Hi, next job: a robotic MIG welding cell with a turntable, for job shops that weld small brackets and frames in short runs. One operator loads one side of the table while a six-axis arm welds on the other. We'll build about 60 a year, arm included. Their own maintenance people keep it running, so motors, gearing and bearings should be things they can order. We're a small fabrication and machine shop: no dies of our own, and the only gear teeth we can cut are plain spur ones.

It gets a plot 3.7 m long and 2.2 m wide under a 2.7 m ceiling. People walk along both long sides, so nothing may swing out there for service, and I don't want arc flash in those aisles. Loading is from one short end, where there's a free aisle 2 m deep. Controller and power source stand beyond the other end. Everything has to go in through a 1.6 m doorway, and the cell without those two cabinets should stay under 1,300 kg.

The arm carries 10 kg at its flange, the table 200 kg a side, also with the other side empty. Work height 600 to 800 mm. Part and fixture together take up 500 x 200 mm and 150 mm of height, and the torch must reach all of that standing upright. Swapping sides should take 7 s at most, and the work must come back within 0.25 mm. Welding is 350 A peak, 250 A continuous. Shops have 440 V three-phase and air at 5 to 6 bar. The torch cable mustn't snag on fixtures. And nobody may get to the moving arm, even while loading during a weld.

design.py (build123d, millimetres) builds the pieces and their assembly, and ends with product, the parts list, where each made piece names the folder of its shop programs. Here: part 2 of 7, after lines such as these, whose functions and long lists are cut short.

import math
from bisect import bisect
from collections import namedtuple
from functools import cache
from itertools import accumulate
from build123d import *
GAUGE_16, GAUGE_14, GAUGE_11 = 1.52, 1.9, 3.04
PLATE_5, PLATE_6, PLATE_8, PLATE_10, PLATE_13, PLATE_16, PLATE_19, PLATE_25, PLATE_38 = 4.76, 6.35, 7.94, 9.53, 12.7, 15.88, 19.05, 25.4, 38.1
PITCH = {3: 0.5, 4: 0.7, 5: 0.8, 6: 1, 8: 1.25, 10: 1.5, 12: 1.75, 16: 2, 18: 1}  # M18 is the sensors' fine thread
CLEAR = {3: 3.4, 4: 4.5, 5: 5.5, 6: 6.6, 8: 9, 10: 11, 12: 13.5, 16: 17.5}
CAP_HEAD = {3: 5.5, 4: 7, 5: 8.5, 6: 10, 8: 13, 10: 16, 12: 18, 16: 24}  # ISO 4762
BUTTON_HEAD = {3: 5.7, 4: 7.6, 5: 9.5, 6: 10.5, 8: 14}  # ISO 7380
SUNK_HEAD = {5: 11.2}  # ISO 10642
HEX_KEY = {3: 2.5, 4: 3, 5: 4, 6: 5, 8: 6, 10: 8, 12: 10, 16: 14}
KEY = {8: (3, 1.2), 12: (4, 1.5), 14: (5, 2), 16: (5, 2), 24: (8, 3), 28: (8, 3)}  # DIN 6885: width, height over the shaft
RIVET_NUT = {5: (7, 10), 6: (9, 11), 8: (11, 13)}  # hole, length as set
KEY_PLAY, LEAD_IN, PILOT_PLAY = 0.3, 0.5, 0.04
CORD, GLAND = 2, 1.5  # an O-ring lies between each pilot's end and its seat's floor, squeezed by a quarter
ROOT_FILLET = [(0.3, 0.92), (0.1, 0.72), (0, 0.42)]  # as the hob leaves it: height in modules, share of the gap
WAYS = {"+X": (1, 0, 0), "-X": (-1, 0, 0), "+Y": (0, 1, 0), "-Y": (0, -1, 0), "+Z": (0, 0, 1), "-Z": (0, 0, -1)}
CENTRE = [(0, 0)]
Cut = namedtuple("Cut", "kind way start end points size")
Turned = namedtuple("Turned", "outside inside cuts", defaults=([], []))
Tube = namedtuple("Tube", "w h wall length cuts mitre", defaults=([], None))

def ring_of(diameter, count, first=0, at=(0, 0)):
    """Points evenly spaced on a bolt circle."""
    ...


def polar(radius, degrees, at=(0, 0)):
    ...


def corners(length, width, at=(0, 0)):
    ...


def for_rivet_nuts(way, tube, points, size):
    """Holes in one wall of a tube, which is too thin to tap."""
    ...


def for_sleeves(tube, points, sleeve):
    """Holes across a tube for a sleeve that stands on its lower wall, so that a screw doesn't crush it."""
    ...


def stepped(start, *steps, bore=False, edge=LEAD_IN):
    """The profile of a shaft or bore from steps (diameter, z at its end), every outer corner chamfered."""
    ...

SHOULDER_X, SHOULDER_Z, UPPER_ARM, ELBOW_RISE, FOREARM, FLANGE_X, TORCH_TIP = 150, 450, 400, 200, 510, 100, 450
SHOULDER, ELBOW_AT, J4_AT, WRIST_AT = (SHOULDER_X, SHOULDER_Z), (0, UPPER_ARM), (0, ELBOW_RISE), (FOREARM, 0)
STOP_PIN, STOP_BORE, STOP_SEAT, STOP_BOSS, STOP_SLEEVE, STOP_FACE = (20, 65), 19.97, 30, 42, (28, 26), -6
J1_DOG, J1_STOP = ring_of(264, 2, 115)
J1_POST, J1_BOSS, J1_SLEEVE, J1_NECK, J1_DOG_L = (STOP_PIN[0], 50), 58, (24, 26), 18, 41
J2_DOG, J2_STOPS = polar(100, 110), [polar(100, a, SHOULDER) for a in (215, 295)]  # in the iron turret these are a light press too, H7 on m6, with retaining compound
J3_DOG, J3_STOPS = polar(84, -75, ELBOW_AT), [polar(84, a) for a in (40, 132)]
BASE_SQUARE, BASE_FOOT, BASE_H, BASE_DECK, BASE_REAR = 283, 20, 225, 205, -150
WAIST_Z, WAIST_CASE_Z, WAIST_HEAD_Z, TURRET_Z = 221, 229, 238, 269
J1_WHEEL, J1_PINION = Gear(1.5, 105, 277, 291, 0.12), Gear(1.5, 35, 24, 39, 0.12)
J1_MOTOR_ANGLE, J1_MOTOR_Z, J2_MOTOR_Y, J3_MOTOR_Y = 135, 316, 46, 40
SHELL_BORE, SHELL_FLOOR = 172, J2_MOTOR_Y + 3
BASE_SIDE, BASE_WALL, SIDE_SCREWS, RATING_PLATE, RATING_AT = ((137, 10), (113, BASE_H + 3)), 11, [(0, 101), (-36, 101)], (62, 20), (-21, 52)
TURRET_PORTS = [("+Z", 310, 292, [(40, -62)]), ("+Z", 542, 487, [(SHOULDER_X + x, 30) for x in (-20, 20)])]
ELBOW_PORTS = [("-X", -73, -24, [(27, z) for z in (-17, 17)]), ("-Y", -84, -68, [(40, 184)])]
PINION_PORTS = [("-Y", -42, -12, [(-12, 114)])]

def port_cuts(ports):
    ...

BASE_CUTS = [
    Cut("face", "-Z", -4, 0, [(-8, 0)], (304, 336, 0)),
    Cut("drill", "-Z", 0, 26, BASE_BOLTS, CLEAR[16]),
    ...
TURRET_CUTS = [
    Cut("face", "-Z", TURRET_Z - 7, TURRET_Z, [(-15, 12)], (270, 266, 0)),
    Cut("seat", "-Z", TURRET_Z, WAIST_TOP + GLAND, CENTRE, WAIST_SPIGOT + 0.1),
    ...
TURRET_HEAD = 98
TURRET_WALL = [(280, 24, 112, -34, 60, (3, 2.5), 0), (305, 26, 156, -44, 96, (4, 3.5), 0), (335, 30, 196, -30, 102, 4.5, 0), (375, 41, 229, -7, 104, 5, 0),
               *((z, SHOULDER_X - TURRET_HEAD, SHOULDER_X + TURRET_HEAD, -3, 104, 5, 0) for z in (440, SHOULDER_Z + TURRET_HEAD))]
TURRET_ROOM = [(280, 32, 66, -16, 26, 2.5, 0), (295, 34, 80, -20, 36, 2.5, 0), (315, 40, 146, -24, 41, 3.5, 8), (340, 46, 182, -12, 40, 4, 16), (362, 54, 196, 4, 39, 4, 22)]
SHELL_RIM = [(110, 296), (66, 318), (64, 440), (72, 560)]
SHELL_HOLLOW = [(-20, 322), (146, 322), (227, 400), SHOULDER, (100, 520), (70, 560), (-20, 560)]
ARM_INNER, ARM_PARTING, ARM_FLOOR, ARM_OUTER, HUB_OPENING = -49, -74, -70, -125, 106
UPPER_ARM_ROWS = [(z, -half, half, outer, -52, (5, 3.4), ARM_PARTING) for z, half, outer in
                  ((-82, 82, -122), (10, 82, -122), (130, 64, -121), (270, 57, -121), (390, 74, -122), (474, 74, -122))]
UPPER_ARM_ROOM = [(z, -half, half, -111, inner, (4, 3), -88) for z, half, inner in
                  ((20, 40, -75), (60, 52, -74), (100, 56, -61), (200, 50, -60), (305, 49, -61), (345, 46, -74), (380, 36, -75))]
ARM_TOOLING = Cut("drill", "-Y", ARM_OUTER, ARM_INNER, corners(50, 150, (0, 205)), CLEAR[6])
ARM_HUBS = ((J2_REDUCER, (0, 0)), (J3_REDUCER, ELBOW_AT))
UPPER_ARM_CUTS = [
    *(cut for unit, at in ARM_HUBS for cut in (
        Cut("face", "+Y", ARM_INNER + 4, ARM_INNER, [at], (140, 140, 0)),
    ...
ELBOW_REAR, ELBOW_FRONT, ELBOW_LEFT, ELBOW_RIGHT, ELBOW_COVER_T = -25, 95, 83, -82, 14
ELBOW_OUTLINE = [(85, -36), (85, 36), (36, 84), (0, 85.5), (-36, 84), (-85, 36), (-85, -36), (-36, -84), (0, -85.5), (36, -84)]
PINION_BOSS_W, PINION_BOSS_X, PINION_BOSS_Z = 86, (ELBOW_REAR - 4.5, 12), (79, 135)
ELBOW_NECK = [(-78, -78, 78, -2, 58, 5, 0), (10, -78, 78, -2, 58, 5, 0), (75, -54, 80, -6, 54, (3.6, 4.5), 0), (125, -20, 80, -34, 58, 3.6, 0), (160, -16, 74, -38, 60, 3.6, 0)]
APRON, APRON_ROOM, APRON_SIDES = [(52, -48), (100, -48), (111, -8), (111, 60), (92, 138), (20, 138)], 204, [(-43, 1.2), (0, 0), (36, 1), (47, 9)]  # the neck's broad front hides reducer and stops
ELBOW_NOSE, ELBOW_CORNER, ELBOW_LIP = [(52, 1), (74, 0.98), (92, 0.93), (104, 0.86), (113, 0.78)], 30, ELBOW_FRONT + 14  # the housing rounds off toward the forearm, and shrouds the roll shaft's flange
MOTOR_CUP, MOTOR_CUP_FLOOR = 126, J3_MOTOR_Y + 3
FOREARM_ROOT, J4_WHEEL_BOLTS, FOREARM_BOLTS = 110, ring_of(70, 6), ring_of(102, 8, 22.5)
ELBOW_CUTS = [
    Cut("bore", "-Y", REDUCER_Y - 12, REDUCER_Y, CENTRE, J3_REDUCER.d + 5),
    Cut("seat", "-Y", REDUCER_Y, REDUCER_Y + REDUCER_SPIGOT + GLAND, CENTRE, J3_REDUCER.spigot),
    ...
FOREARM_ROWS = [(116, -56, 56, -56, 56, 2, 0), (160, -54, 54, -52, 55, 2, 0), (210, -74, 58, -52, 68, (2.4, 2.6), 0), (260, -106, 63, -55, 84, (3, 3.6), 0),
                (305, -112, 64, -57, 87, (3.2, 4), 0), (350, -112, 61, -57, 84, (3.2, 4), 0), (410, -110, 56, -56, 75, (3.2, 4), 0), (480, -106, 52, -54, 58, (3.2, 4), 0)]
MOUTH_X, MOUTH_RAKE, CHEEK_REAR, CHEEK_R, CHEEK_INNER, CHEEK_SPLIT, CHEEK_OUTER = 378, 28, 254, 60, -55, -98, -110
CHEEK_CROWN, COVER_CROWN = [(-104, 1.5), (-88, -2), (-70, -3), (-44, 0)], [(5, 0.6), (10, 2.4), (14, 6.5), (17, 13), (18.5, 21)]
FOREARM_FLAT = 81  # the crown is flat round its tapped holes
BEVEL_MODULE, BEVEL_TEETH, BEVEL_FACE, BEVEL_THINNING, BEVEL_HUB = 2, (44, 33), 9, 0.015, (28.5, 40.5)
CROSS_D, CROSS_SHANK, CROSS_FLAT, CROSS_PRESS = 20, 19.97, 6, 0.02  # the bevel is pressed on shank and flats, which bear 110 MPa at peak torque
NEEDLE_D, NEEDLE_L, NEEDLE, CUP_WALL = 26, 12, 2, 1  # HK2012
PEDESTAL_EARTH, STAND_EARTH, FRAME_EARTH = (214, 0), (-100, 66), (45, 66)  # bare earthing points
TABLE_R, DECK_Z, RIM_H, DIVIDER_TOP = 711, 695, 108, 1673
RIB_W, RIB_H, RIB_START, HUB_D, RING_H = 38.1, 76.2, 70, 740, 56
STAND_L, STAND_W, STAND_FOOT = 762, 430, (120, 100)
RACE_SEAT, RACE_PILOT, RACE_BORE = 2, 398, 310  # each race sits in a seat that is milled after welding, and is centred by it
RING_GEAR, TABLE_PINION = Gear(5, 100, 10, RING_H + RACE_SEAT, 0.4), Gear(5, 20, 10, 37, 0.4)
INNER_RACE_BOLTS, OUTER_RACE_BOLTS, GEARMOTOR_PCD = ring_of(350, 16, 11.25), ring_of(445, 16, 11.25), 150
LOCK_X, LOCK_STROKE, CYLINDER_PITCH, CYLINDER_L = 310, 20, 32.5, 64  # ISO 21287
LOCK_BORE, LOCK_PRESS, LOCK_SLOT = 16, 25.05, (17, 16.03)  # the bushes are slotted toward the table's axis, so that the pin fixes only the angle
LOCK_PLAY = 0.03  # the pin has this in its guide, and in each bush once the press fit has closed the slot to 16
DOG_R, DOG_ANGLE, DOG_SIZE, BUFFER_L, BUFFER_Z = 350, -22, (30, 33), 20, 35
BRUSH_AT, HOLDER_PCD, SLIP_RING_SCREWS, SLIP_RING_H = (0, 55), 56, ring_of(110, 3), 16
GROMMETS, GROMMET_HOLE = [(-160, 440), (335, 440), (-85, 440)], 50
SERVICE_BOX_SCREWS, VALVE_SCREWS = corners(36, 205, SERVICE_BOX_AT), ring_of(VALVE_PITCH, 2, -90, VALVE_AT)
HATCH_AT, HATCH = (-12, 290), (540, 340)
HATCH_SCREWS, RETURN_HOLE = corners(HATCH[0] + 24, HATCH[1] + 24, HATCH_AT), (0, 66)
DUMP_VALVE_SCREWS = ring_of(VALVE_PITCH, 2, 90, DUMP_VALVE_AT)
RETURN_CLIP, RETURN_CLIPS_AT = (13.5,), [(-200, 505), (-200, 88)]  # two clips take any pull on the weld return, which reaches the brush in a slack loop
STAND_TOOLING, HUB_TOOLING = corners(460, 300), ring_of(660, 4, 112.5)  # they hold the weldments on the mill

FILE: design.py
STAND_FRONT_CUTS = [Cut("bore", "+Z", PLATE_6, 0, GROMMETS, GROMMET_HOLE), Cut("tap", "+Z", PLATE_6, 0, SERVICE_BOX_SCREWS, 6), Cut("tap", "+Z", PLATE_6, 0, VALVE_SCREWS, 4)]
STAND_BACK_CUTS = [Cut("pocket", "+Z", PLATE_6, 0, [HATCH_AT], (*HATCH, 25)), Cut("bore", "+Z", PLATE_6, 0, [RETURN_HOLE], GROMMET_HOLE),
                   Cut("tap", "+Z", PLATE_6, 0, [*HATCH_SCREWS, STAND_EARTH, *RETURN_CLIPS_AT], 6), Cut("tap", "+Z", PLATE_6, 0, DUMP_VALVE_SCREWS, 4)]
STOP_BLOCK_CUTS = [Cut("tap", "+Z", PLATE_19, PLATE_19 - 12, [(0, BUFFER_Z)], 8)]
HUB_CUTS = [Cut("bore", "+Z", PLATE_16, 0, CENTRE, 50), Cut("drill", "+Z", PLATE_16, 0, OUTER_RACE_BOLTS, CLEAR[12]),
            Cut("drill", "+Z", PLATE_16, 0, SLIP_RING_SCREWS + HUB_TOOLING, CLEAR[6])]
HUB_SEATS = [Cut("recess", "-Z", 0, RACE_SEAT, CENTRE, (RACE_PILOT + 0.04, 516)), Cut("seat", "-Z", 0, PLATE_16 + 0.5, ring_of(2 * LOCK_X, 2), 25)]
TABLE_PINION_BLANK = Turned(stepped(TABLE_PINION.start, (110, TABLE_PINION.end), (52, 51), edge=0.3), stepped(TABLE_PINION.start, (28, 51), bore=True), [Cut("tap", "+Y", 26, 12, [(0, 44)], 6)])
LOCK_PIN = Turned([(15, 4), (LOCK_BORE - LOCK_PLAY, 4.5), (LOCK_BORE - LOCK_PLAY, 64), (12, 70)], [], [Cut("tap", "-Z", 4, 18, CENTRE, 8)])
LOCK_GUIDE = Turned(stepped(-18, (LOCK_PRESS, 0), (32, 44)), [(18, -18), (17, -17.5), *stepped(2, (LOCK_BORE, 44), bore=True)])  # relieved where the press fit closes it
LOCK_BUSH = Turned(stepped(-4, (30, 0), (LOCK_PRESS, 15)), stepped(-4, (LOCK_BORE, 15), bore=True, edge=1))
SLIP_RING = Turned(stepped(-SLIP_RING_H, (138, 0)), stepped(-SLIP_RING_H, (82, 0), bore=True), [Cut("tap", "+Z", 0, -11, SLIP_RING_SCREWS, 6)])
BRUSH_SEAT, BRUSH_SHOULDER, BRUSH_END, SPRING_D, SPRING_WIRE = -34, -8, -62, 24, 2.5  # the brush slides in conductive grease, and carries current only while the table is locked
BRUSH_SHANK, BRUSH_FLATS = 18, 16  # a spanner holds the flats while the lug's screw is tightened
BRUSH_FLAT_CUTS = [Cut("pocket", way, side * BRUSH_SHANK / 2, side * BRUSH_FLATS / 2, [(0, BRUSH_END + 2)], (44, 24, 10)) for way, side in (("+X", 1), ("-X", -1))]
BRUSH = Turned(stepped(BRUSH_END, (BRUSH_SHANK, BRUSH_SHOULDER), (24.8, RING_H - SLIP_RING_H)), [], [Cut("tap", "-Z", BRUSH_END, BRUSH_END + 18, CENTRE, 8), *BRUSH_FLAT_CUTS])
HOLDER_UNDER = -PLATE_19 - 8  # the holder hangs under the stand's top, where the hatch reaches it
BRUSH_HOLDER = Turned(stepped(-42, (40, HOLDER_UNDER), (70, -PLATE_19), (40, 24)), stepped(-42, (19, BRUSH_SEAT), (25, 24), bore=True),
                      [Cut("drill", "-Z", HOLDER_UNDER, -PLATE_19, ring_of(HOLDER_PCD, 3, 90), CLEAR[5])])

# Half a rolled ring: outer radius, thickness, height, degrees short at each end, screws as (degrees, z)
Band = namedtuple("Band", "radius thickness height gap screws")
RIM_SCREWS = [(a, z) for a in (2.1, 14, 52, 83, 97, 128, 166, 177.9) for z in (22, 88)]
RIM = Band(TABLE_R, GAUGE_11, RIM_H, 0.08, RIM_SCREWS)
HOOP = Band(TABLE_R - GAUGE_11, PLATE_8, RIM_H - GAUGE_11, 0.004, RIM_SCREWS)
GEAR_GUARD = Band(275, GAUGE_14, RING_H - 6, 6.5, [])
RIB_END = math.sqrt((HOOP.radius - HOOP.thickness) ** 2 - RIB_W ** 2 / 4)
RIB_SCREWS = (200, 620)
RIB = Tube(RIB_W, RIB_H, 3.2, RIB_END - RIB_START, [for_rivet_nuts("+Y", RIB_H, [(0, r - RIB_START) for r in RIB_SCREWS], 8)])
DECK_R, DECK_GAP = HOOP.radius - 0.5, 6
DECK_SCREWS = [polar(r, a) for r in RIB_SCREWS for a in (-45, 45)]
PADS, PAD, PAD_HOLE = [polar(590, a) for a in (-61, 0, 61)], 88, 14
LUG, LUG_H, LUG_PITCH = (25, 4), 1.2, 36  # the floor plate's rolled tread
LUGS = [((x, y), 45 + 90 * ((i + j) % 2)) for i in range(1, 20) for j in range(-19, 20)
        if math.hypot(x := (i + 0.3) * LUG_PITCH, y := j * LUG_PITCH) < DECK_R - 24
        and all(math.dist((x, y), screw) > 30 for screw in DECK_SCREWS) and all(max(abs(x - u), abs(y - v)) > PAD / 2 + 13 for u, v in PADS)]
PAD_CUTS = [Cut("tap", "+Z", PLATE_13, 0, CENTRE, 12)]
BAR, BAR_WALL, DIVIDER_Y = 38.1, 2, 689
# The divider's posts stand loosely over spigots that are welded on the ribs. One screw draws the near post's outer wall to its spigot, and so places the divider;
# the far post is free by 4 each way. Two screws in wide holes then clamp each post's side wall to its spigot
SPIGOT_D, SPIGOT_L, SPIGOT_SCREW_Z, SPIGOT_NOTCH = 25.4, 150, 14, 23
SPIGOT_CLAMPS, SPIGOT_CLAMP_HOLE, FENDER_WASHER = [(0, 35), (0, 130)], 17.5, (30, 8.4, 2)
SPIGOT_PLAY = (BAR - SPIGOT_D) / 2 - BAR_WALL
DIVIDER_SPIGOT = Turned([(SPIGOT_D, -GAUGE_11), (SPIGOT_D, SPIGOT_L)], [], [Cut("tap", "-Y", -SPIGOT_D / 2, 3, [(0, SPIGOT_SCREW_Z)], 8), Cut("tap", "+X", SPIGOT_D / 2, -3, SPIGOT_CLAMPS, 8)])
DIVIDER_POST = Tube(BAR, BAR, BAR_WALL, DIVIDER_TOP - DECK_Z, [
    *(Cut("drill", "-Y", -BAR / 2, 4 - BAR / 2, [at], d) for at, d in (((SPIGOT_PLAY, SPIGOT_SCREW_Z), CLEAR[8]), ((0, 326), CLEAR[6]))),
    Cut("drill", "+X", BAR / 2, BAR / 2 - 4, SPIGOT_CLAMPS, SPIGOT_CLAMP_HOLE)])
DIVIDER_MULLION = Tube(BAR, BAR, 2, DIVIDER_POST.length - 2 * BAR)
DIVIDER_TOP_RAIL = Tube(BAR, BAR, 2, 2 * DIVIDER_Y - BAR)
DIVIDER_SILL = DIVIDER_TOP_RAIL._replace(wall=3)
MESH_DIAMOND, MESH_STRAND, MESH_T, MESH_LAP = (46, 20), 2.4, 2, 12

# ---------------------------------------------------------------- Sizes of the enclosure
# A folded strip: outside lengths of its legs, and its bends in right angles, positive for up
Strip = namedtuple("Strip", "thickness width legs turns cuts", defaults=([],))
SIDES = NEAR, FAR = -1, 1
POST, POST_WALL, POST_Y, FRONT_X, MIDDLE_X, REAR_X, CELL_H = 63.5, 3.2, 786, -414, 1071, 2285, 2300
FAR_SETBACK = 84  # the far side's front post and guard stand this much further in
POST_FACE, HEADER_Z = POST_Y + POST / 2, CELL_H - POST
TRACK_FROM, TRACK_TO, TRACK_W, TRACK_H, TRACK_T, DOOR_Y = -461, 2367, 50, 72, 2.5, 855
FAR_DROP = 60  # the far track hangs below its flatter header, and the far door is that much lower
HEADER_TOP, TRACK_TOP = {NEAR: CELL_H, FAR: HEADER_Z + BAR}, {NEAR: CELL_H, FAR: CELL_H - FAR_DROP}
BRACKETS_X, END_STRAPS_X, FAR_BRACKETS_X = (498, 1528), (-180, 2225), (-300, 663, 1528, 2225)
STRAPS_X, STRAP_SCREWS = {NEAR: BRACKETS_X + END_STRAPS_X, FAR: FAR_BRACKETS_X}, ring_of(DOOR_Y - POST_Y, 2, 90)  # straps carry each track from the top of its header
SPACER_L = HEADER_TOP[FAR] - TRACK_TOP[FAR] - GAUGE_11
TRACK_SPACER = Turned(stepped(0, (24, SPACER_L)), stepped(0, (CLEAR[8], SPACER_L), bore=True))
DOOR_X, DOOR_W, DOOR_H, DOOR_Z, DOOR_TUBE, DOOR_WALL, SKIN_DEPTH = 1710, 1300, 2134, 50, 50.8, 2, 10
DOOR_DRAWN = {NEAR: 0, FAR: 32}
# Each door is one panel, which shuts to within 6 of its front post. A strip welded behind its trailing stile then laps the far door post by 45,
# and a like strip on the near one by 18, so that no arc light gets out
DOOR_TRAVEL = {side: 1436 - setback for side, setback in zip(SIDES, (0, FAR_SETBACK))}
LAP_STRIP, LAP_Z, DOOR_LAP, POST_LAP = (102, 2020), 1112, 76, 57
DOOR_TOP, STILE_X = {NEAR: DOOR_Z + DOOR_H, FAR: DOOR_Z + DOOR_H - FAR_DROP}, (DOOR_W - DOOR_TUBE) / 2
HANGER_X, TROLLEY_L, WHEEL_D, TRACK_STOP_L = 495, 144, 66.6, 40
STOP_REACH = HANGER_X + (TROLLEY_L + TRACK_STOP_L) / 2
TRACK_STOPS_X = {side: (DOOR_X + STOP_REACH, DOOR_X - DOOR_TRAVEL[side] - STOP_REACH) for side in SIDES}
WINDOW_Z, WINDOW, WINDOW_FRAME, WINDOW_SCREWS, PANE_T = 1424, (116, 116), (160, 152), corners(138, 110), 3
HANDLE_Z, HANDLE_PITCH = 940, 180
# Each door and the gate shuts a tongue into a guard-locking switch, which latches it with 40 N and bolts it with 2000 N
SWITCH, SWITCH_T, SWITCH_SEAT, SWITCH_SCREWS, SWITCH_SLOT, SWITCH_SOCKET, SWITCH_PAD_W = (40, 120), 20, 11.5, ring_of(90, 2, 90), (10, 28), 8, 64
TONGUE, TONGUE_IN, TONGUE_BASE, TONGUE_SCREWS, ACTUATOR_T = (3, 22), 18, (20, 76, 6), ring_of(60, 2, 90), 4
# A door runs on by 6 as its buffer gives, and meets nothing else: the tongue passes through switch and pad, and its screws are sunk
LOCK_PAD_X = 3  # the pad's face, from the middle of its post
SWITCH_Z, LEAD_HOLE, GATE_SWITCH_AT, CATCH_Z = 130, 20, (POST_Y + 8, 1300), 1050
TIE_MOUNTS, HOOK_AT, STRIKER_Z = [(-520, 1740), (-236, 1795), (-110, 1739), (137, 1781)], (-483, 1219), 1055
GUARD, GUARD_LOW, GUARD_TOP, GUARD_X, GUARD_W, GUARD_RAIL_Z = 44.45, 395, 2200, -856, 304, 803
GUARD_RAILS_Z = (GUARD_LOW + GUARD / 2, GUARD_TOP - GUARD / 2)
GUARD_TABS_Z = (GUARD_RAILS_Z[0], 1683)  # the upper tabs stay below the conduits on the near front post
TAB_PITCH = 76
FAR_GUARD_X = GUARD_X + FAR_SETBACK
HINGE_GAP, HINGES_Z, WING_END = 18, (560, 1540), POST_Y + GUARD / 2  # the wing is the loading gate
HINGE_AT = (GUARD_X - GUARD / 2, (GUARD + HINGE_GAP) / 2 - POST_Y)
WING_START = HINGE_AT[1] + HINGE_GAP / 2
# An arm, hooked round the gate's post above people's heads, stops the gate at 90 degrees; its outline counts from the hinge
GATE_STOP = [(30, 0), (30, -HINGE_GAP / 2), (0, -HINGE_GAP / 2), (0, -45), (-150, -15), (-150, 0)]
LAMP_Z, LAMP_H, LAMP, LAMP_SCREWS = 440, 1150, 30, (30, 1120)
STATION_AT, STATION, STATION_LID_T, BUTTON_PITCH = (-444, 1352), (122, 268, 72), 7, 77
STATION_SCREWS, LID_SCREWS = [(FRONT_X - STATION_AT[0], z) for z in (-110, 110)], corners(100, 246)
START_BOX_AT, START_BOX, START_BOX_SCREWS = (-534, 1140), (96, 128, 70), (-40, 40)
SHROUD_WALL, START_CASE_W, START_LID_SCREWS, SHROUD_SLOT = 3, 36, [(-38, 6), (-29, -14)], (34, 22)
START_HUB_L, START_HUB_FLOOR = 62, 38
FAN_AT, FAN_SCREWS, FAN_R = (-362, -618, 2100), (-40, 40), 115
FAN_DEPTH, FAN_TILT = 58, 25
CHAIN_X, CHAIN_Z, CHAIN_LINKS = 18, 1019, 17
ROOF_X, TRAY_Z, TRAY_W, TRAY_H, TRAY_FROM, TRAY_TO, TRAY_Y = 1805, 2415, 100, 25, 1165, 2335, -880
TRAY_LEGS, ROOF_LEGS, TRAY_TIES_X = [(1190, -POST_Y), (REAR_X, -POST_Y)], [(REAR_X, -500), (REAR_X, 720)], (1360, 1905, 2100)
RAIL, WALL_RAILS_Z, STUD_X = 50.8, (85, 2195), 2080
PENDANT_L, BRIDGE_H = 114, 6
STATION_HUB, STATION_PLUG, START_HUB, START_GLAND = (2, 36), (-40, 36), (-8, 36), (28, 13)
ROLLER_OFFSET, ROLLER_D = 46, 40
ROLLER_AT = (1103, DOOR_Y + ROLLER_OFFSET)
GUIDE_AT, DOOR_GUIDE = (MIDDLE_X + 6, 75), (36, 40)  # a door's sill runs between the roller and this pad
# Before a shutting door leaves that roller, its sill has entered a pair of rollers near the front post
FRONT_ROLLERS_X, ROLLER_FOOT, ROLLER_PAIR = -120, (70, 230), ring_of(2 * ROLLER_OFFSET + 2, 2, 90)
ROLLER_FOOT_CUTS = [Cut("bore", "+Z", PLATE_10, 0, ring_of(184, 2, 90), CLEAR[12]), Cut("tap", "+Z", PLATE_10, 0, ROLLER_PAIR, 10)]
# A skirt on each side shuts the way under the table, from a lug on the stand to the front post; its slots take up where the two are anchored
SKIRT_Z, SKIRT_H, SKIRT_FLANGE, SKIRT_GAP, SKIRT_LUG, SKIRT_PITCH, SKIRT_NUT_Y = 20, 538, 20, 5, (50, 420), 380, 17
SKIRT_FROM, SKIRT_SLOT_Y = STAND_W / 2 + SKIRT_GAP, SKIRT_LUG[0] / 2 - SKIRT_GAP
SKIRT_SLOTS, SKIRT_HOLES = (ring_of(SKIRT_PITCH, 2, 90, (y, SKIRT_H / 2)) for y in (SKIRT_SLOT_Y, POST_Y - SKIRT_NUT_Y - SKIRT_FROM))
SKIRT = Strip(GAUGE_16, POST_Y - 6 - SKIRT_FROM, (SKIRT_FLANGE, SKIRT_H, SKIRT_FLANGE), (1, 1), [
    Cut("pocket", "+X", SKIRT_FLANGE, SKIRT_FLANGE - GAUGE_16, SKIRT_SLOTS, (17, 7, 3)), Cut("bore", "+X", SKIRT_FLANGE, SKIRT_FLANGE - GAUGE_16, SKIRT_HOLES, CLEAR[6])])
SKIRT_LUG_CUTS = [Cut("tap", "+Z", PLATE_5, 0, ring_of(SKIRT_PITCH, 2, 90), 6)]
# A safety scanner behind the near header watches an upright plane 60 before the table's axis: the slots at the divider's ends, and all above it
SCANNER_X, SCANNER_AT, SCANNER, SCANNER_SCREWS, SCANNER_LEAD_AT = -135, (-700, 2318), 80, corners(60, 60), (-230, CELL_H - 20)
SCANNER_BRACKET_CUTS = [Cut("bore", "+Z", PLATE_5, 0, SCANNER_SCREWS, CLEAR[5])]
# Two more emergency stops: inside, on the near door post, and on the far guard post, at hand from the loading place and the far door
REMOTE_STOP, REMOTE_STOP_SCREWS, REMOTE_STOP_SEAT, STOP_PAD, REMOTE_STOPS_Z = (68, 53), corners(52, 52)[::2], 8, 76, (1200, 1000)
STOP_PAD_CUTS = [Cut("tap", "+Z", PLATE_5, 0, REMOTE_STOP_SCREWS, 4)]
# The enclosure travels as two side frames, a rear wall, a roof and a tie, each welded and painted apart; the cross members are screwed to cleats on the side frames
CLEAT, CLEAT_SCREWS, CROSS_GAP = (182, 38), (104, 161), 3
BLANK_POST = Tube(POST, POST, POST_WALL, HEADER_Z - PLATE_10)
REAR_POST = NEAR_DOOR_POST = BLANK_POST
FRONT_POST = BLANK_POST._replace(cuts=[
    for_rivet_nuts("-X", POST, [(0, z + side * TAB_PITCH / 2 - PLATE_10) for z in GUARD_TABS_Z for side in SIDES], 8),
    for_rivet_nuts("-Y", POST, [(0, STATION_AT[1] + z - PLATE_10) for _, z in STATION_SCREWS], 6),
    for_rivet_nuts("+Y", POST, [(0, FAN_AT[2] + z - PLATE_10) for z in FAN_SCREWS], 6),
    for_rivet_nuts("+X", POST, corners(2 * SKIRT_NUT_Y, SKIRT_PITCH, (0, SKIRT_Z + SKIRT_H / 2 - PLATE_10)), 6)])
FAR_DOOR_POST = BLANK_POST._replace(cuts=[for_rivet_nuts("-Y", POST, [(CHAIN_X, CHAIN_Z - PLATE_10)], 6)])
HEADER_FROM = FRONT_X - POST / 2
NEAR_HEADER, FAR_HEADER = (Tube(POST, height, POST_WALL, TRACK_TO - start, [for_rivet_nuts("+Y", height, [(0, x - start) for x in STRAPS_X[side]], 8)])
                           for side, height, start in ((NEAR, POST, HEADER_FROM), (FAR, BAR, HEADER_FROM + FAR_SETBACK)))
NEAR_HEADER = NEAR_HEADER._replace(cuts=[*NEAR_HEADER.cuts, Cut("drill", "+X", POST / 2, POST / 2 - 6, [(SCANNER_LEAD_AT[1] - HEADER_Z - POST / 2, SCANNER_LEAD_AT[0] - HEADER_FROM)], LEAD_HOLE)])
CROSS_LENGTH = 2 * (POST_Y - CROSS_GAP) - POST
CROSS_NUTS = [(0, CROSS_LENGTH / 2 + side * (POST_Y - POST / 2 - y)) for side in SIDES for y in CLEAT_SCREWS]
CROSS_TIE, CROSS_RAIL = (Tube(size, size, 2, CROSS_LENGTH, [for_rivet_nuts("-X", size, CROSS_NUTS, 8)]) for size in (BAR, RAIL))
WALL_RAIL, STUD_FOOT, STUD_SCREWS_Z = Tube(RAIL, RAIL, 2, REAR_X - MIDDLE_X - POST), WALL_RAILS_Z[0] + RAIL / 2, (1430, 1800)
WALL_STUD = Tube(RAIL, RAIL, 2, WALL_RAILS_Z[1] - WALL_RAILS_Z[0] - RAIL, [for_rivet_nuts("+Y", RAIL, [(0, z - STUD_FOOT) for z in STUD_SCREWS_Z], 8)])
REAR_STUD = Tube(BAR, BAR, 2, WALL_STUD.length)  # at both edges of the rear wall and behind its seam
WALL_H, WALL_Z = WALL_RAILS_Z[1] - WALL_RAILS_Z[0] + 20, sum(WALL_RAILS_Z) / 2
TRAY_LEG, ROOF_LEG = (Tube(BAR, BAR, 2, TRAY_Z - foot) for foot in (CELL_H, CELL_H - (POST - RAIL) / 2))
LONG_TRAY, SHORT_TRAY, CROSS_TRAY = (Strip(GAUGE_14, length, (TRAY_H, TRAY_W, TRAY_H), (1, 1)) for length in (TRAY_TO - TRAY_FROM, 450, 1590))
ROOF_Z, WIRE_AT, WIRE_HOLE = CELL_H - (POST + RAIL) / 2 - GAUGE_16, (ROOF_X + 110, 380), 20  # the welding wire's way in
ROOF = Strip(GAUGE_16, CROSS_LENGTH, (REAR_X - ROOF_X + 15, 75), (1,), [Cut("drill", "-Z", 0, GAUGE_16, [(REAR_X - WIRE_AT[0], WIRE_AT[1] + CROSS_LENGTH / 2)], WIRE_HOLE)])
PINION_GUARD = Strip(GAUGE_11, GEAR_GUARD.height, (96, 126, 96), (1, 1), [Cut("tap", "+X", 96, 96 - GAUGE_11, [(24, 63)], 6)])  # a nipple in it greases the teeth
TRACK_BRACKET = Strip(GAUGE_11, 52, (DOOR_Y - POST_Y + TRACK_W / 2 + GAUGE_11 + 20, TRACK_H + 2 * GAUGE_11, 18), (1, 1),
                      [Cut("drill", "-Z", 0, GAUGE_11, [(20, 26), (20 + DOOR_Y - POST_Y, 26)], CLEAR[8]),
                       Cut("drill", "+X", DOOR_Y - POST_Y + TRACK_W / 2 + GAUGE_11 + 20, DOOR_Y - POST_Y + TRACK_W / 2 + 20, [(26, GAUGE_11 + TRACK_H / 2)], CLEAR[6])])
FAR_TRACK_BRACKET = TRACK_BRACKET._replace(legs=(TRACK_W + GAUGE_11, *TRACK_BRACKET.legs[1:]), cuts=[Cut("drill", "-Z", 0, GAUGE_11, [(TRACK_W / 2, TRACK_BRACKET.width / 2)], CLEAR[8])])
DOOR_HANGER = Strip(GAUGE_14, DOOR_TUBE, (34, 18, 40, 18, 34), (1, -1, -1, 1))  # it stiffens the door's head at the pendant bolt
DOOR_SILL = Tube(DOOR_TUBE, DOOR_TUBE, DOOR_WALL, DOOR_W, mitre="+Y")
PENDANT_SLEEVE = Turned(stepped(DOOR_WALL - DOOR_TUBE, (21.8, 0), edge=0.3), stepped(DOOR_WALL - DOOR_TUBE, (12.5, 0), bore=True, edge=0.3))
DOOR_HEAD = DOOR_SILL._replace(mitre="-Y", cuts=for_sleeves(DOOR_TUBE, [(0, DOOR_SILL.length / 2 + side * HANGER_X) for side in SIDES], PENDANT_SLEEVE))
HANDLE_STILE, FAR_HANDLE_STILE = (Tube(DOOR_TUBE, DOOR_TUBE, DOOR_WALL, DOOR_TOP[side] - DOOR_Z, [for_rivet_nuts(way, DOOR_TUBE, ring_of(HANDLE_PITCH, 2, 90, (0, HANDLE_Z - DOOR_Z)), 6)], "+X")
                                  for side, way in zip(SIDES, ("-Y", "+Y")))
SWITCH_STILE, FAR_TRAILING_STILE = HANDLE_STILE._replace(cuts=[]), FAR_HANDLE_STILE._replace(cuts=[])
GUARD_RAIL, GUARD_STUB = Tube(GUARD, GUARD, 2, GUARD_W - GUARD), Tube(GUARD, GUARD, 2, FRONT_X - (POST + GUARD) / 2 - GUARD_X - GUARD_W - PLATE_6)
GUARD_POST = Tube(GUARD, GUARD, 2, GUARD_TOP - PLATE_6, [for_rivet_nuts("+Y", GUARD, [(0, LAMP_Z + z - PLATE_6) for z in LAMP_SCREWS], 5),
                                                         for_rivet_nuts("+X", GUARD, [(0, CATCH_Z - PLATE_6)], 5)])
WING_STILE = Tube(GUARD, GUARD, 2, GUARD_TOP - GUARD_LOW)
GUARD_STILE = WING_STILE._replace(cuts=[for_rivet_nuts("-Y", GUARD, [(0, START_BOX_AT[1] + z - GUARD_LOW) for z in START_BOX_SCREWS], 5)])
WING_RAIL, WING_MULLION = Tube(GUARD, GUARD, 2, WING_END - WING_START - 2 * GUARD), Tube(GUARD, GUARD, 2, WING_STILE.length - 2 * GUARD)
WING_MIDDLE = (WING_START + WING_END) / 2
DOOR_FOOT_CUTS = [Cut("bore", "+Z", PLATE_10, 0, [(0, 58)], CLEAR[12]), Cut("tap", "+Z", PLATE_10, 0, [(side * (ROLLER_AT[0] - MIDDLE_X), POST_Y - ROLLER_AT[1]) for side in SIDES], 10)]
REAR_FOOT_CUTS = [Cut("bore", "+Z", PLATE_10, 0, [(0, 58)], CLEAR[12]), Cut("tap", "+Z", PLATE_10, 0, [FRAME_EARTH], 6)]
SWITCH_PAD_CUTS, ACTUATOR_PAD_CUTS = ([Cut("tap", "+Z", PLATE_5, 0, points, 5)] for points in (SWITCH_SCREWS, TONGUE_SCREWS))
LOCK_PAD_CUTS = [Cut("pocket", "+Z", PLATE_5, 0, CENTRE, (*SWITCH_SLOT, 3)), *SWITCH_PAD_CUTS]


# ---------------------------------------------------------------- Features, used inside BuildPart
UPRIGHT = Plane(origin=(0, 0, 0), x_dir=(0, 0, 1), z_dir=(0, 1, 0))
FROM_BASE, FROM_TOP = (Align.CENTER, Align.CENTER, Align.MIN), (Align.CENTER, Align.CENTER, Align.MAX)


def spot(way, level, point=(0, 0)):
    """A place on the plane at `level`, its z pointing along `way`."""
    origin = list(point)
    origin.insert("XYZ".index(way[1]), level)
    return Plane(origin=origin, x_dir=(0, 1, 0) if way[1] == "X" else (1, 0, 0), z_dir=WAYS[way]).location


def spots(way, level, points):
    return [spot(way, level, point) for point in points]


def shape(points, radius=0, plane=Plane.XY):
    """A sketched polygon with rounded corners."""
    with BuildSketch(plane, mode=Mode.PRIVATE) as sketch:
        turning = sum(a[0] * b[1] - a[1] * b[0] for a, b in zip(points, [*points[1:], points[0]]))
        Polygon(*(points if turning > 0 else points[::-1]), align=None)
        if radius:
            fillet(sketch.vertices(), radius)
    return sketch.sketch


def octagon(flat, diagonal):
    """Corners of a square of half width `flat`, cut off at `diagonal` from its middle."""
    k = diagonal * math.sqrt(2) - flat
    return [(flat, -k), (flat, k), (k, flat), (-k, flat), (-flat, k), (-flat, -k), (-k, -flat), (k, -flat)]


def slab(points, start, end, radius=0, axis="Z", mode=Mode.ADD):
    """A polygon on the two other axes, extruded from start to end."""
    plane = {"X": Plane.YZ.offset(start), "Y": Plane.XZ.offset(-start), "Z": Plane.XY.offset(start)}[axis]
    extrude(shape(points, radius, plane), end - start, dir=WAYS["+" + axis], mode=mode)


def tapered(low, start, high, end, radius, mode=Mode.ADD):
    """A drafted block between two polygons, its slanting edges rounded."""
    solid = Solid.make_loft([Wire.make_polygon([(x, y, z) for x, y in points]) for points, z in ((low, start), (high, end))], ruled=True)
    add(solid.fillet(radius, solid.edges().filter_by_position(Axis.Z, start + 1, end - 1)), mode=mode)


def block(low, high, mode=Mode.ADD):
    with Locations(low):
        Box(*(b - a for a, b in zip(low, high)), align=Align.MIN, mode=mode)


def rod(d, start, end, points=CENTRE, axis="Z", mode=Mode.ADD):
    with Locations(*spots("+" + axis, min(start, end), points)):
        Cylinder(d / 2, abs(end - start), align=FROM_BASE, mode=mode)


def holes(d, start, end, points=CENTRE, axis="Z"):
    rod(d, start, end, points, axis, Mode.SUBTRACT)


def spin(outside, inside=(), axis="Z", at=(0, 0), mode=Mode.ADD):
    """A solid of revolution between two profiles of (diameter, level)."""
    inside = inside or [(0, z) for d, z in (outside[0], outside[-1]) if d]
    place = spot("+" + axis, 0, at)
    section = shape([(d / 2, z) for d, z in (*outside, *inside[::-1])], plane=Plane(place * Plane.XZ.location))
    revolve(section, Axis(place.position, WAYS["+" + axis]), mode=mode)

def machine(cuts):
    """Takes the machined features out of the part in work."""
    for kind, way, start, end, points, size in cuts:
        depth, places = abs(end - start), spots(way, start, points)
        if kind in ("face", "pocket"):
            for place in places:
                extrude(shape(corners(*size[:2]), size[2], Plane(place)), -depth, mode=Mode.SUBTRACT)
            continue
        if kind == "recess":
            with BuildSketch(*places, mode=Mode.PRIVATE) as ring:
                Circle(size[1] / 2)
                Circle(size[0] / 2, mode=Mode.SUBTRACT)
            extrude(ring.sketch, -depth, mode=Mode.SUBTRACT)
            continue
        with Locations(*places):
            Cylinder(size / 2, depth, align=FROM_TOP, mode=Mode.SUBTRACT)
            if kind == "tap":
                Cylinder(round(size - PITCH[size], 1) / 2, depth + 2 * PITCH[size], align=FROM_TOP, mode=Mode.SUBTRACT)
            if kind == "seat":
                Cone(size / 2, size / 2 + LEAD_IN, LEAD_IN, align=FROM_TOP, mode=Mode.SUBTRACT)


def key_on(shaft, start, end):
    width, high = KEY[shaft]
    block((0, -width / 2, start), (shaft / 2 + high, width / 2, end))


def keyway_in(shaft, start, end):
    width, high = KEY[shaft]
    block((0, -width / 2, start), (shaft / 2 + high + KEY_PLAY, width / 2, end), Mode.SUBTRACT)


def half_gap(module, teeth, thinning, radius):
    """Half the angle, in degrees, of the gap between two 20 degree involute teeth at that radius."""
    pitch, pressure = module * teeth / 2, math.radians(20)
    there = math.acos(min(pitch * math.cos(pressure) / radius, 1))
    return math.degrees(math.pi / 2 / teeth + thinning / 2 / pitch + math.tan(there) - there - math.tan(pressure) + pressure)


def spur_teeth(gear):
    """Cuts the gaps into a blank, leaving a tooth on +x."""
    module, teeth, start, end, thinning = gear
    pitch = module * teeth / 2
    root, tip = pitch - 1.25 * module, pitch + 1.25 * module
    foot = max(root, pitch * math.cos(math.radians(20)))
    radii = [foot + (tip - foot) * share for share in (0, 0.15, 0.35, 0.7, 1)]
    with BuildSketch(Plane.XY.offset(start), mode=Mode.PRIVATE) as gap:
        with BuildLine():
            left, right = ([polar(r, side * half_gap(module, teeth, thinning, r)) for r in radii] for side in (1, -1))
            floor = [polar(root + rise * module, side * share * half_gap(module, teeth, thinning, root)) for side in (1, -1) for rise, share in ROOT_FILLET[::side] if root + rise * module < foot]
            for flank in (left, right):
                ThreePointArc(*flank[:3])
                ThreePointArc(*flank[2:])
            Line(left[-1], right[-1])
            Polyline(left[0], *floor, right[0])
        make_face()
    cutter = extrude(gap.sketch, end - start, dir=(0, 0, 1), mode=Mode.PRIVATE)
    with PolarLocations(0, teeth, 180 / teeth):
        add(cutter, mode=Mode.SUBTRACT)


def bevel_rim(teeth, mate, hub):
    """A straight bevel gear with its apex at the origin; `hub` closes its section from the heel round to the toe."""
    cone, length = math.atan2(teeth, mate), BEVEL_MODULE * math.hypot(teeth, mate) / 2
    toe, virtual = 1 - BEVEL_FACE / length, teeth / math.cos(cone)

    def on_cone(height, share):
        return share * (length * math.sin(cone) + height * math.cos(cone)), share * (length * math.cos(cone) - height * math.sin(cone))

    def gap_point(height, side, share):
        radius, (r, z) = BEVEL_MODULE * virtual / 2 + height, on_cone(height, share)
        return r, side * share * radius * math.radians(half_gap(BEVEL_MODULE, virtual, BEVEL_THINNING, radius)), z

    rim = [on_cone(h * BEVEL_MODULE, share) for h, share in ((-1.8, toe), (1, toe), (1, 1), (-1.8, 1))]
    revolve(shape([*rim, *((d / 2, z) for d, z in hub)], plane=Plane.XZ), Axis.Z)
    flanks = [(h * BEVEL_MODULE, side) for side in (1, -1) for h in (-1.25, 0, 1.2)[::side]]
    cutter = Solid.make_loft([Wire.make_polygon([gap_point(*flank, share) for flank in flanks]) for share in (toe - 0.01, 1.01)], ruled=True)
    with PolarLocations(0, teeth, 180 / teeth):
        add(cutter, mode=Mode.SUBTRACT)


def outline_at(x, y0, y1, z0, z1, n, mid, slope):
    """The outline across X at x: y0 to y1 wide at height mid, z0 to z1 high. n: 2 an ellipse, 3 full, 6 nearly square; (above, below) if they differ. Both halves lean in from mid by slope, the draft."""
    y, half, edges = (y0 + y1) / 2, (y1 - y0) / 2, []
    for high, power in zip((z1 - mid, z0 - mid), n if isinstance(n, tuple) else (n, n)):
        lean = min(slope * abs(high), 0.6 * half)
        turns = [k * math.pi / 400 for k in range(401)]
        rise = [abs(math.sin(t)) ** (2 / power) if 0 < k < 400 else 0 for k, t in enumerate(turns)]
        fine = [Vector(x, y + (half - lean * r) * math.copysign(abs(math.cos(t)) ** (2 / power), math.cos(t)), mid + high * r) for t, r in zip(turns, rise)]
        run = [0, *accumulate((b - a).length for a, b in zip(fine, fine[1:]))]
        spots = [(bisect(run, s := run[-1] * k / 12) - 1, s) for k in range(1, 12)]
        points = [fine[0], *(fine[i] + (fine[i + 1] - fine[i]) * ((s - run[i]) / (run[i + 1] - run[i])) for i, s in spots), fine[-1]]
        ways = [Vector(0, -lean, way * high).normalized() * (run[-1] / 12) for way in (1, -1)]
        edges.append(Edge.make_spline(points, ways, parameters=list(range(13)), scale=False))
    return Wire(edges)


def barrel(row, depth):
    """Rows that close an end as a joint's barrel of that radius."""
    x, y0, y1, z0, z1, n, mid = row
    y, out = (y0 + y1) / 2, []
    for f in (0.12, 0.2, 0.3, 0.4, 0.5, 0.6, 0.7, 0.8, 0.87, 0.93, 0.97, 0.99, 1):
        fz = 1 - (1 - f) ** 4 * 1.3
        out.append((x + depth * (1 - math.sqrt(1 - f * f)), y + (y0 - y) * f, y + (y1 - y) * f, mid + (z0 - mid) * fz, mid + (z1 - mid) * fz, n, mid))
    return out


def even(rows):
    """Rows at even steps, on curves that pass through the given ones and never overshoot them: a loft through uneven sections bulges."""
    flat = [(*r[:5], *(r[5] if isinstance(r[5], tuple) else (r[5], r[5])), r[6]) for r in rows]
    steps = [math.hypot(b[0] - a[0], max(abs(v - u) for u, v in zip(a[1:5], b[1:5]))) for a, b in zip(flat, flat[1:])]
    rates = [[(v - u) / h for u, v in zip(a, b)] for a, b, h in zip(flat, flat[1:], steps)]
    slopes = [rates[0], *([2 * p * q / (p + q) if p * q > 0 else 0 for p, q in zip(a, b)] for a, b in zip(rates, rates[1:])), rates[-1]]
    out, count = [], min(max(round(sum(steps) / 15), 20), 40)
    for i in range(count):
        s, k = i * sum(steps) / (count - 1), 0
        while k < len(steps) - 1 and s > steps[k]:
            s, k = s - steps[k], k + 1
        t, h = s / steps[k], steps[k]
        r = [(1 + 2 * t) * (1 - t) ** 2 * a + t * (1 - t) ** 2 * h * p + t * t * (3 - 2 * t) * b + t * t * (t - 1) * h * q for a, b, p, q in zip(flat[k], flat[k + 1], slopes[k], slopes[k + 1])]
        out.append((*r[:5], (r[5], r[6]), r[7]))
    return out


def flowing(rows, at=Plane.XY, start=0, end=0, draft=1.5):
    """A smooth, drafted solid along X through the rows; start and end are the radii of barrels that close it."""
    rows = barrel(rows[0], start) + rows[1:] if start else rows
    rows = even(rows[:-1] + barrel(rows[-1], -end)[::-1] if end else rows)
    near = [(rows[max(k - 1, 0)], rows[min(k + 1, len(rows) - 1)]) for k in range(len(rows))]
    steep = [min(math.hypot(1, max(abs(b[1] - a[1]), abs(b[2] - a[2])) / (b[0] - a[0])), 4) for a, b in near]
    return Solid.make_loft([at * outline_at(*r, math.tan(math.radians(draft)) * s) for r, s in zip(rows, steep)])


# ---------------------------------------------------------------- Kinds of piece
def turned(piece, gear=None, keyed=0):
    with BuildPart() as part:
        spin(piece.outside, piece.inside)
        if gear:
            spur_teeth(gear)
        if keyed:
            keyway_in(keyed, piece.outside[0][1], piece.outside[-1][1])
        machine(piece.cuts)
    return part.part


def machined(casting, rooms, cuts):
    with BuildPart() as part:
        add(casting)
        for room in rooms:
            add(room, mode=Mode.SUBTRACT)
        machine(cuts)
    return part.part


def sawn(tube):
    with BuildPart() as part:
        slab(corners(tube.w, tube.h), 0, tube.length, 2 * tube.wall)
        slab(corners(tube.w - 2 * tube.wall, tube.h - 2 * tube.wall), 0, tube.length, tube.wall, mode=Mode.SUBTRACT)
        if tube.mitre:
            short = Vector(WAYS[tube.mitre])
            for z, inward in ((0, 1), (tube.length, -1)):
                split(bisect_by=Plane(origin=(0, 0, z + inward * tube.w / 2), z_dir=Vector(0, 0, inward) - short))
        machine(tube.cuts)
    return part.part


def plate(outline, thickness, radius=0, cuts=()):
    with BuildPart() as part:
        slab(outline, 0, thickness, radius)
        machine(cuts)
    return part.part


# ---------------------------------------------------------------- Standard parts
def hex_socket(across, top, depth):
    slab(ring_of(across / math.cos(math.pi / 6), 6), top - depth, top, mode=Mode.SUBTRACT)


def sunk_head(d, top=0):
    return [(d, top - (SUNK_HEAD[d] - d) / 2), (SUNK_HEAD[d], top)]


@cache
def make_screw(standard, d, length):
    """ISO 4762 cap screw, ISO 7380 button head screw, ISO 10642 countersunk screw, ISO 4017 hexagon bolt or ISO 4026 set screw."""
    with BuildPart() as screw:
        shank = [(0.8 * d, -length), (d, 0.1 * d - length), (d, 0)]
        if standard == "ISO4762":
            spin([*shank, (CAP_HEAD[d], 0), (CAP_HEAD[d], 0.9 * d), (0.9 * CAP_HEAD[d], d)])
            hex_socket(HEX_KEY[d], d, 0.55 * d)
        elif standard == "ISO7380":
            spin([*shank, *((BUTTON_HEAD[d] * k, d * h) for k, h in ((1, 0), (1, 0.08), (0.9, 0.22), (0.68, 0.42), (0.42, 0.55)))])
            hex_socket(0.6 * d, 0.55 * d, 0.35 * d)
        elif standard == "ISO10642":
            spin([*shank[:2], *sunk_head(d)])
            hex_socket(0.6 * d, 0, 0.4 * d)
        elif standard == "ISO4017":
            spin(shank)
            slab(ring_of(CAP_HEAD[d] / math.cos(math.pi / 6), 6), 0, 0.64 * d)
        else:
            spin(shank)
            hex_socket(0.5 * d, 0, 0.4 * d)
    return screw.part


def make_ring(outer, inner, height):
    with BuildPart() as ring:
        rod(outer, 0, height)
        holes(inner, 0, height)
    return ring.part


def make_o_ring(outside):
    with BuildPart() as ring:
        Torus((outside - CORD) / 2, CORD / 2)
    return ring.part


def make_rivet_nut(d):
    """Its face on z = 0; the sunk rim and the bulge behind the wall are left out."""
    hole, length = RIVET_NUT[d]
    return turned(Turned([(hole, -length), (hole, 0)], [(d, -length), (d, 0)]))


def make_nut(d, across, height):
    with BuildPart() as nut:
        slab(ring_of(across / math.cos(math.pi / 6), 6), 0, height)
        holes(d, 0, height)
    return nut.part


def make_dowel(d, length):
    return turned(Turned(stepped(0, (d, length), edge=0.1 * d)))


def make_spring_pin(d, length):
    """ISO 8752, as its hole closes it; free, it is 0.4 larger."""
    with BuildPart() as pin:
        spin(stepped(0, (d, length), edge=0.08 * d), [(0.6 * d, 0), (0.6 * d, length)])
        block((0, -0.2, 0), (d, 0.2, length), Mode.SUBTRACT)
    return pin.part


def make_bearing_ring(size, outer):
    """The rolling elements show as a ridge on the inner ring."""
    bore, outside, width = size
    third, play = (outside - bore) / 3, 0.04
    race = [(bore + third * (1 + 0.6 * (k == 2)) - play * (not outer), width * k / 4) for k in range(5)]
    if not outer:
        return turned(Turned(race, [(bore, 0), (bore, width)]))
    shield = [(outside - third, 0), (outside - third, 0.3), (bore + third, 0.3)]
    return turned(Turned([(outside, 0), (outside, width)], [*shield, *race[1:4], *((d, width - z) for d, z in shield[::-1])]))


def make_needle_cup():
    """HK2012."""
    with BuildPart() as cup:
        rod(NEEDLE_D, 0, NEEDLE_L)
        fillet(cup.edges().filter_by(GeomType.CIRCLE), 0.8 * CUP_WALL)
        holes(NEEDLE_D - 2 * CUP_WALL, CUP_WALL, NEEDLE_L - CUP_WALL)
        holes(CROSS_D + 0.4 * NEEDLE, 0, NEEDLE_L)
    return cup.part


def make_needles():
    """The cage stands still in its cup."""
    middle, end = CROSS_D + NEEDLE, CUP_WALL + 0.1
    with BuildPart() as needles:
        rod(middle + 0.5 * NEEDLE, end, NEEDLE_L - end)
        holes(middle - 0.4 * NEEDLE, 0, NEEDLE_L)
        rod(NEEDLE - 0.02, end + 0.5, NEEDLE_L - end - 0.5, ring_of(middle, 26))
    return needles.part


def make_shaft_seal(shaft, outside, width):
    """DIN 3760 A: the air side on z = 0, the lip as it sits on the shaft."""
    room = (outside - shaft) / 2
    case = [(0.93, 0), (1, 0.1), (1, 0.9), (0.93, 1), (0.76, 1), (0.72, 0.95), (0.72, 0.28)]
    lip = [(0.3, 0.28), (0.25, 0.42), (0.36, 0.8), (0.3, 0.95), (0.23, 0.95), (0, 0.72), (0.205, 0.28), (0.22, 0)]
    with BuildPart() as seal:
        revolve(shape([(shaft / 2 + a * room, b * width) for a, b in case] + [(shaft / 2 + a * width, b * width) for a, b in lip], plane=Plane.XZ), Axis.Z)
    return seal.part


def make_grease_nipple():
    """DIN 71412 A, M6."""
    with BuildPart() as nipple:
        spin([(6, -5.5), (6, 3), (4.5, 4), (4.5, 6), (6.5, 7.5), (4, 10.5)])
        slab(ring_of(8.08, 6), 0, 3)
    return nipple.part


def make_standoff(d, across, height, stud):
    with BuildPart() as standoff:
        slab(ring_of(across / math.cos(math.pi / 6), 6), 0, height)
        rod(d, -stud, 0)
        holes(d, 1.5, height)
    return standoff.part


def clip_eye(bores, k):
    """The middle of one of a clip's loops, from its screw."""
    return -(bores[0] / 2 + 9), 0, sum(bores[:k]) + bores[k] / 2 + 2 * (k + 1)


def make_clip(bores):
    """A rubber-lined P-clip for M6, with one loop or two; the bundles run along y."""
    eyes = [clip_eye(bores, k)[::2] for k in range(len(bores))]
    with BuildPart() as clip:
        block((eyes[0][0], -7.5, 0), (7, 7.5, 2))
        for d, eye in zip(bores, eyes):
            rod(d + 3.9, -7.5, 7.5, [eye], "Y")
            holes(d, -8, 8, [eye], "Y")
        holes(6.4, 0, 2)
    return clip.part


def make_tie_bridge():
    with BuildPart() as bridge:
        slab([(-20, 0), (20, 0), (20, 2), (12, 2), (9, BRIDGE_H), (-9, BRIDGE_H), (-12, 2), (-20, 2)], -5, 5, axis="Y")
        slab([(-9, 0), (9, 0), (7, BRIDGE_H - 2), (-7, BRIDGE_H - 2)], -5, 5, axis="Y", mode=Mode.SUBTRACT)
    return bridge.part


# ---------------------------------------------------------------- The arm's castings
def stop_bosses(points):
    """Bosses for stop pins on a wall that is parted at y = 0."""
    for at in points:
        spin([(STOP_BOSS - 1, STOP_FACE - 3), (STOP_BOSS, 0), (STOP_BOSS - 3, STOP_SEAT + 4)], axis="Y", at=at)


def rear_pad(rear, half):
    return [(rear, -half), (-70, -half), (-70, half), (rear, half)]


@cache
def base_casting():
    (foot, low), (head, high) = BASE_SIDE
    with BuildPart() as base:
        tapered(corners(BASE_SQUARE, BASE_SQUARE), -3, corners(BASE_SQUARE - 2, BASE_SQUARE - 2), BASE_FOOT + 2, 14)
        tapered(octagon(foot, 154), low, octagon(head, 115), high, 40)
        spin([(J1_BOSS + 9, -3), (J1_BOSS, high)], at=J1_STOP)
        tapered(rear_pad(BASE_REAR - 5.6, 79), -3, rear_pad(BASE_REAR - 1.8, 74), 196, 8)
    return base.part


@cache
def base_room():
    with BuildPart() as room:
        tapered(octagon(128, 146), -3, octagon(105, 108), BASE_DECK - 2, 30)
        fillet(room.edges().group_by(Axis.Z)[-1], 5)
        tapered(rear_pad(BASE_REAR + 6, 58), -3, rear_pad(BASE_REAR + 10, 53), 182, 6)
        tapered(corners(286, 254, (-8, 0)), -40, corners(290, 258, (-8, 0)), -3, 10)
    return room.part


def on_base_side(x, z):
    """A place on the base's sloping side."""
    (foot, low), (head, high) = BASE_SIDE
    lean = (foot - head) / (high - low)
    return Plane(origin=(x, foot - lean * (z - low), z), x_dir=(1, 0, 0), z_dir=(0, 1, lean)).location


def make_arm_base():
    with BuildPart() as base:
        add(machined(base_casting(), [base_room()], BASE_CUTS))
        with Locations(*(on_base_side(*at) for at in SIDE_SCREWS)):
            Cylinder(3, 2 * BASE_WALL, mode=Mode.SUBTRACT)
    return base.part


def turret_shell():
    with BuildPart() as shell:
        add(flowing(TURRET_WALL, UPRIGHT, end=TURRET_HEAD))
        slab([*SHELL_RIM, (150, SHELL_RIM[-1][1]), (150, SHELL_RIM[0][1])], 0, 280, 8, "X", Mode.SUBTRACT)
        spin([(SHELL_BORE - 3, SHELL_FLOOR), (SHELL_BORE, SHELL_FLOOR + 3), (SHELL_BORE + 4, 110)], axis="Y", at=SHOULDER, mode=Mode.SUBTRACT)
        extrude(shape([(z, x) for x, z in SHELL_HOLLOW], 12, UPRIGHT.offset(SHELL_FLOOR)), 60, dir=(0, 1, 0), taper=-3, mode=Mode.SUBTRACT)
    return shell.part


@cache
def turret_casting():
    with BuildPart() as turret:
        slab([(-147, -8), (-143, 142), (-6, 142), (0, -8)], TURRET_Z - 8, J1_MOTOR_Z + 8, 8)
        slab([(-150, -9), (2, -9), (2, 143), (-122, 143), (-150, 115)], TURRET_Z - 8, J1_MOTOR_Z + 8, mode=Mode.INTERSECT)
        slab([(-10, 0), (143, 0), (143, J1_MOTOR_Z + 2), (0, J1_MOTOR_Z + 5), (-10, J1_MOTOR_Z + 4.5)], -150, 5, axis="X", mode=Mode.INTERSECT)
        spin([(232, TURRET_Z - 8), (232, 291), (224, 297), (204, 299), (176, 312), (0, 316)])
        slab([(-143, TURRET_Z - 2), (0, TURRET_Z - 5), (143, TURRET_Z - 2), (143, 330), (-143, 330)], -150, 150, axis="X", mode=Mode.INTERSECT)
        add(turret_shell())
        stop_bosses(J2_STOPS)
    return turret.part


@cache
def turret_room():
    with BuildPart() as room:
        spin([(162, TURRET_Z - 70), (158, J1_WHEEL.end - 6), (148, J1_WHEEL.end - 1)])
        add(flowing(TURRET_ROOM, UPRIGHT))
        holes(STOP_BOSS, -30, STOP_SEAT + 4, J2_STOPS[1:], "Y")
    return room.part


def make_turret():
    return machined(turret_casting(), [turret_room()], TURRET_CUTS + port_cuts(TURRET_PORTS))


@cache
def upper_arm_casting():
    with BuildPart() as arm:
        add(flowing(UPPER_ARM_ROWS, UPRIGHT, start=82, end=74))
        for unit, at in ARM_HUBS:
            spin([(132, ARM_OUTER - 3), (136, ARM_PARTING), (unit.output + 18, ARM_INNER + 3)], axis="Y", at=at)
        for at in (J2_DOG, J3_DOG):
            spin([(STOP_BOSS, ARM_PARTING), (STOP_BOSS - 2, ARM_INNER + 2)], axis="Y", at=at)
    return arm.part


@cache
def upper_arm_room():
    with BuildPart() as room:
        add(flowing(UPPER_ARM_ROOM, UPRIGHT))
        for unit, at in ARM_HUBS:
            spin([(96, ARM_OUTER - 33), (100, -108), (unit.output + 22, -98), (unit.output + 30, -80), (unit.output + 18, ARM_FLOOR - 2)], axis="Y", at=at)
        holes(STOP_BOSS - 4, ARM_INNER - STOP_SEAT - 9, ARM_INNER, [J2_DOG, J3_DOG], "Y")
    return room.part


def make_upper_arm():
    return machined(upper_arm_casting(), [upper_arm_room()], [ARM_TOOLING, *UPPER_ARM_CUTS])


def elbow_section(x, share, radius, outline=ELBOW_OUTLINE):
    return shape([(y * share, ELBOW_RISE + z * share) for y, z in outline], radius, Plane.YZ.offset(x))


def pinion_boss_section(y):
    (rear, front), (low, high), back = PINION_BOSS_X, PINION_BOSS_Z, 0.03 * abs(y)
    return shape([(rear + back, low + back), (front - back, low + back), (front - back, high), (rear + back, high)], 3, Plane.XZ.offset(-y))


def elbow_apron():
    with BuildPart() as apron:
        loft([shape([(x - back * (x > 60), z + back * (z < -40)) for x, z in APRON], 8, Plane.XZ.offset(-y)) for y, back in APRON_SIDES], ruled=True)
        spin([(APRON_ROOM + 3, -50), (APRON_ROOM, -4), (APRON_ROOM - 6, -1)], axis="Y", mode=Mode.SUBTRACT)
    return apron.part


@cache
def elbow_casting():
    with BuildPart() as elbow:
        extrude(elbow_section(ELBOW_REAR - 8, 1, ELBOW_CORNER), ELBOW_NOSE[0][0] - ELBOW_REAR + 8, dir=(1, 0, 0))
        loft([elbow_section(x, share, share * ELBOW_CORNER) for x, share in ELBOW_NOSE])
        slab([(ELBOW_REAR - 3, -90), (ELBOW_LIP - 2, -90), (ELBOW_LIP, 0), (ELBOW_LIP - 3, 120), (ELBOW_REAR - 2, 120), (ELBOW_REAR - 5, 0)], 0, 300, mode=Mode.INTERSECT)
        loft([pinion_boss_section(side * PINION_BOSS_W / 2) for side in (-1, 0, 1)], ruled=True)
        add(flowing(ELBOW_NECK, UPRIGHT, start=78))
        add(elbow_apron())
        spin([(MOTOR_CUP - 4, MOTOR_CUP_FLOOR), (MOTOR_CUP, MOTOR_CUP_FLOOR + 3), (MOTOR_CUP + 3, 80)], axis="Y", mode=Mode.SUBTRACT)
        stop_bosses(J3_STOPS)
    return elbow.part


@cache
def elbow_room():
    with BuildPart() as room:
        spin([(122, ELBOW_REAR - 70), (122, -4), (86, -4), (86, 20), (138, 20), (150, 26), (150, 58), (138, 64), (86, 64), (86, ELBOW_FRONT + 4), (116, ELBOW_FRONT + 4), (116, ELBOW_FRONT + 55)], axis="X", at=J4_AT)
    return room.part


def make_elbow_housing():
    return machined(elbow_casting(), [elbow_room()], ELBOW_CUTS + port_cuts(ELBOW_PORTS + PINION_PORTS))


def cheek_outline(inset, plane):
    """The side view of the forearm's cheek and of its cover."""
    r = CHEEK_R - inset
    with BuildSketch(plane, mode=Mode.PRIVATE) as cheek:
        Polygon((FOREARM, r), (CHEEK_REAR + inset, r), (CHEEK_REAR + inset - 2, 0), (CHEEK_REAR + inset, -r), (FOREARM, -r), align=None)
        fillet(cheek.vertices().group_by(Axis.X)[1], 20 - inset / 2)
        with Locations(WRIST_AT):
            Circle(r)
    return cheek.sketch


@cache
def forearm_casting():
    with BuildPart() as forearm:
        loft([cheek_outline(inset, Plane.XZ.offset(-y)) for y, inset in CHEEK_CROWN])
        add(flowing(FOREARM_ROWS))
        slab([(CHEEK_SPLIT - 1, -100), (90, -100), (90, 100), (CHEEK_SPLIT - 1, 100), (CHEEK_SPLIT - 4, 0)], 90, 580, axis="X", mode=Mode.INTERSECT)
        slab(corners(300, 260, (330, -20)), FOREARM_FLAT, FOREARM_FLAT + 10, mode=Mode.SUBTRACT)
        spin([(118, FOREARM_ROOT - 6), (118, FOREARM_ROOT + 19), (96, FOREARM_ROOT + 34)], axis="X")
        slab([(0, -60), (FOREARM_ROOT - 2.5, -60), (FOREARM_ROOT - 4, 0), (FOREARM_ROOT - 2.5, 60), (0, 60)], -60, 60, axis="Y", mode=Mode.SUBTRACT)
        for top in ((90, MOUTH_RAKE, 2), (-80, 8, 2)):
            loft([shape([(MOUTH_X - rake, CHEEK_INNER + 3 - back), (640, CHEEK_INNER + 3 - back), (640, 120), (MOUTH_X - rake, 120)], 25, Plane.XY.offset(z))
                  for z, rake, back in ((0, 0, 0), top)], mode=Mode.SUBTRACT)
    return forearm.part
